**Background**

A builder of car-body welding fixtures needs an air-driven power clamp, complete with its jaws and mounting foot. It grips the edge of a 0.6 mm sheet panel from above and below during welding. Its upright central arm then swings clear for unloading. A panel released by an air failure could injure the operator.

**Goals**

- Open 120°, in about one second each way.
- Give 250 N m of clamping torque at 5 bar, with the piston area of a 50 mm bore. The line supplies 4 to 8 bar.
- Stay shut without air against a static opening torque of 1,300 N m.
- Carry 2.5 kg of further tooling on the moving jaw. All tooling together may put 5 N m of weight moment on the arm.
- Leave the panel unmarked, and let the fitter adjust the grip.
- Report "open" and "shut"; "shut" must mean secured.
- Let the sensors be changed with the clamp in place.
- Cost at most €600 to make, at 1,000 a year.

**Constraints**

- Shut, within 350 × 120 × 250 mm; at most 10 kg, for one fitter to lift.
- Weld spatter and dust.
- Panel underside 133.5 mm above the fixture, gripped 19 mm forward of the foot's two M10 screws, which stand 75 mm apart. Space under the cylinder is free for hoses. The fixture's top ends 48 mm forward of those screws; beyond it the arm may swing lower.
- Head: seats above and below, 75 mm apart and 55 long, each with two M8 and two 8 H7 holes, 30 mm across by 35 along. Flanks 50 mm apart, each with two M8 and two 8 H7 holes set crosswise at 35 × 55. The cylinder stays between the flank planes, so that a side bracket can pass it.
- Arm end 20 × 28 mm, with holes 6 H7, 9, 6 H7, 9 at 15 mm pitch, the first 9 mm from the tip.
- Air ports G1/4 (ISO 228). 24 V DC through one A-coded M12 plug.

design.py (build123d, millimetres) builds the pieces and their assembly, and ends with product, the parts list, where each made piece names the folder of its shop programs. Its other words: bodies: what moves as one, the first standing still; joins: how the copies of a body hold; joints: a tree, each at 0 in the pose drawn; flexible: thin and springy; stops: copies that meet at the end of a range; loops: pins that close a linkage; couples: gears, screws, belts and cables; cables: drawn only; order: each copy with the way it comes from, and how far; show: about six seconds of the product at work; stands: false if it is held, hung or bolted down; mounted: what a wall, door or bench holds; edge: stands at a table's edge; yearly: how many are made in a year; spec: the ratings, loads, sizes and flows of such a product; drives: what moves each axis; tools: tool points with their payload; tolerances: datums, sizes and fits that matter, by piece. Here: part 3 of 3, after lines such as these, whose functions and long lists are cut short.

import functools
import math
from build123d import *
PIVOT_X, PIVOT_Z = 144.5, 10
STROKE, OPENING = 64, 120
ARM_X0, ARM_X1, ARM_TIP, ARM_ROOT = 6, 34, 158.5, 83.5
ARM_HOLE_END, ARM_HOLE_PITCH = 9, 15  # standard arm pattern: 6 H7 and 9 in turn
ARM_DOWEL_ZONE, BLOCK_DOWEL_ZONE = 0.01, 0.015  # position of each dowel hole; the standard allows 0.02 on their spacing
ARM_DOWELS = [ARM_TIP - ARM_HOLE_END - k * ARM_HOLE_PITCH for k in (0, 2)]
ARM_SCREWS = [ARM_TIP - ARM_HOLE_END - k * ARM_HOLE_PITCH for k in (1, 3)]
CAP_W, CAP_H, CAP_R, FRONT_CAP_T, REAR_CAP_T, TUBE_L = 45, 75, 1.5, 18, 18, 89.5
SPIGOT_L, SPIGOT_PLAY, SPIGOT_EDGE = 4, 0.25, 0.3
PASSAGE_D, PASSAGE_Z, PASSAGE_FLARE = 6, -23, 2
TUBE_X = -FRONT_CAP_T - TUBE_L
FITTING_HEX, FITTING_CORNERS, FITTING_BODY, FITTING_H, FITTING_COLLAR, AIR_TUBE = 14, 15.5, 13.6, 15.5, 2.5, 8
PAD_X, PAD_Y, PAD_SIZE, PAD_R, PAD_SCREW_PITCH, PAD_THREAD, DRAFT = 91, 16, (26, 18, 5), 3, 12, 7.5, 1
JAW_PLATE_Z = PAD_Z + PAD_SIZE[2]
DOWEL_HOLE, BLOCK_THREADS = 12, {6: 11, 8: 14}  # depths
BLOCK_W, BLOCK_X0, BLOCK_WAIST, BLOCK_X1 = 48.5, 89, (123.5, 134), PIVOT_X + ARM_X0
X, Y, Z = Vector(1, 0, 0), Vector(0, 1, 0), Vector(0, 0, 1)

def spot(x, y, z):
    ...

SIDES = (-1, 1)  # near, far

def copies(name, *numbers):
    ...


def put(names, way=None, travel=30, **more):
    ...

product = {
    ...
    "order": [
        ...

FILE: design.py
        *[{"group": f"roller {n}", "steps": [put(f"Track roller-{n}"), put(f"Roller bush-{n}", s * Y)]} for n, s in zip((1, 2), SIDES)],
        {"group": "fork", "steps": [put("Fork-1"), put("Flag-1", Z), put(copies("Flag screw", 1, 2), Z)]},
        # The second link shuts the toggle, and nothing on it is loose
        {"group": "toggle", "steps": [put("Link-2"), put(["Crank pin-1", "Cross pin-1"], -Y), put("@arm", -Y, 45), put("@fork", -Y, 45), put("Link-1", -Y)]},
        {"group": "front cap", "steps": [put("Front cap-1"), put("Rod bush-1", X), put("Wiper-1", X), put("Rod seal-1", -X), put("Tube seal-1", -X),
                                         put(["Air fitting-1", "Fitting collar-1"], -Z)]},
        {"group": "piston", "steps": [put("Piston-1"), put("Guide band-1", in_place="wound"), put("Piston seal-1", X), put("Piston seal-2", -X)]},
        {"group": "rod", "steps": [put("Rod-1"), put("Piston O-ring-1", -X), put("@piston", -X, 40), put("Piston nut-1", -X), put("@front cap", X, 130)]},
        {"group": "rear cap", "steps": [put("Rear cap-1"), put(copies("Bumper", 1, 2), X), put("Cushion seal-1", X), put("Tube seal-2", X),
                                        put(["Air fitting-2", "Fitting collar-2"], -Z)]},
        # The open switch is screwed in to a gauge. The shut switch hangs on its lead from here on, and the lead is laid into channel, notch and duct from outside
        {"group": "sensor box", "steps": [put("Sensor box-1"), put("M12 connector-1", -X), put("Open switch-1", -Y), put("Board-1", Y), put(copies("Board screw", 1, 2), Y),
                                          put("Potting-1", in_place="poured")]},
        {"group": "shut switch", "steps": [put("Shut switch-1"), put("Switch nut-2", -X), put("Switch bracket-1", -X), put("Switch nut-1", -X)]},
        {"group": "foot", "steps": [put("Foot plate-1"), put(copies("Seat dowel", 3, 4), Z)]},
        {"group": "fixed jaw", "steps": [put("Fixed jaw-1"), put(copies("Seat dowel", 1, 2), -Z)]},
        *[{"group": f"pad {n}", "steps": [put(f"Pad core-{n}"), put(f"Pad-{n}", -Z)]} for n in (1, 2)],
        {"group": "moving jaw", "steps": [put("Jaw block-1"), put(copies("Jaw dowel", 1, 2), X), put("Jaw dowel-3", -Z), put("Jaw shim-1", -Z), put("Jaw plate-1", -Z),
                                          put(copies("Jaw plate screw", 1, 2), -Z), put("@pad 1", -Z), put("@pad 2", -Z), put(copies("Pad screw", 1, 2, 3, 4), -Z)]},
        put("Far housing-1"), put(copies("Housing dowel", 1, 2), -Y, 45), put("Pivot pin-1", -Y, 45), put("Thrust washer-2", -Y, 45), put("@roller 2", -Y),
        put("@toggle", -Y, 60), put("@roller 1", -Y), put("Thrust washer-1", -Y), put("Near housing-1", -Y, 40), put("Main screw-1", -Y, 45),
        put(copies("Housing screw", 1, 2, 3), Y, 45), put("Pivot washer-1", -Y), put("Pivot washer-2", Y), put("Pivot nut-1", -Y), put("Pivot nut-2", Y),
        put("Stop plate-1", Z), put("Stop shim-1", Z), put(copies("Stop screw", 1, 2), -X),
        put("@rod", -X, 110), put("Guide pin-1", -Y, 55), put("Guide roller-1", -Y), put("Guide roller-2", Y),
        put("Tube-1", -X, 60), put("@rear cap", -X), put(copies("Tie bolt", 1, 2, 3, 4), -X, 140),
        put("Slot cover-2", Y), put(copies("Cover screw", 7, 8), Y), put("@sensor box", Y, 55), put(copies("Box screw", 1, 2), Y),
        # With the toggle locked, the shut switch is slid up to a 0.4 feeler on the flag, and screwed down
        put("@shut switch", path=[[4.5, 0, 0], [0, -30, 0]]), put(copies("Switch screw", 1, 2), -Y),
        put(["Duct cover-1", "Slot cover-1"], -Y), put(copies("Cover screw", *range(1, 7)), -Y),
        put("@foot", -Z), put(copies("Foot screw", 1, 2), -Z), put("@fixed jaw", Z), put(copies("Fixed jaw screw", 1, 2), Z, 45),
        # With a dry panel in the jaws, the jaw shim is the thickest that still locks, and lights 'shut', at 4 bar; at 4.5 bar for a line of 6 or more
        put("@moving jaw", -X, 120), put(copies("Arm screw", 1, 2), X, 50),
    ],
    "show": [{"move": {"stroke": -STROKE}, "seconds": 1.5}, {"move": {"stroke": 0}, "seconds": 1.5}, {"move": {"stroke": -STROKE}, "seconds": 1.5}, {"move": {"stroke": 0}, "seconds": 1.5}],
    # The arm's dowel holes are jig-ground after hardening; the jaw block's are reamed in the set-up that faces their seat
    "tolerances": {name: {"datums": [[x, 0, z + ARM_SCREWS[-1] - ARM_HOLE_END], *[[x + way * DOWEL_HOLE / 2, 0, z + hole] for hole in ARM_DOWELS]],
                          "features": [{"at": [x + way * DOWEL_HOLE / 2, 0, z + hole], "size": "H7", "position": zone} for hole in ARM_DOWELS]}
                   for name, x, z, way, zone in (("Arm", ARM_X0, 0, 1, ARM_DOWEL_ZONE), ("Jaw block", BLOCK_X1, PIVOT_Z, -1, BLOCK_DOWEL_ZONE))},
    "stands": False,  # it is bolted into a guarded fixture, and its arm swings out past the fixture's edge
    "mounted": ["Foot plate-1"],
    "edge": [1, 0, 120],
    "spec": {
        "size": [314, 105, 224.5],
        "grams": 7900,  # an estimate; the model's volumes give about 8260: 5.5 kg for the clamp with a steel head, and 2.8 kg of tooling
        "volts": 24,
        "mates": [["Front cap-1", "G1/4"], ["Rear cap-1", "G1/4"]],
        "loads": [{"on": "Arm-1", "newtons": 8700, "way": [1, 0, 0], "at": spot(PIVOT_X + ARM_X0, 0, PIVOT_Z + ARM_DOWELS[0])},  # the holding torque, 1300 N m
                  {"on": "Jaw plate-1", "newtons": 4700, "way": [0, 0, 1], "at": spot(PAD_X, 0, JAW_PLATE_Z)},  # the clamping torque, 250 N m
                  {"in": "Tube-1", "bar": 8}],
        "work": [{"drive": "stroke", "by": "fluid", "out": "swing", "travel": OPENING, "newtons": 5000, "rated": 982}],  # the tooling's weight moment, 5 N m
        "flows": [{"of": "air", "bar": 8, "in": spot(x, 0, -CAP_H / 2 - FITTING_H), "out": spot(inside, 0, z), "bore": 5}
                  for x, inside, z in ((TUBE_X - REAR_CAP_T / 2, TUBE_X + SPIGOT_L, 0), (-FRONT_CAP_T / 2, PASSAGE_FLARE - FRONT_CAP_T - SPIGOT_L, PASSAGE_Z))],
    },
}
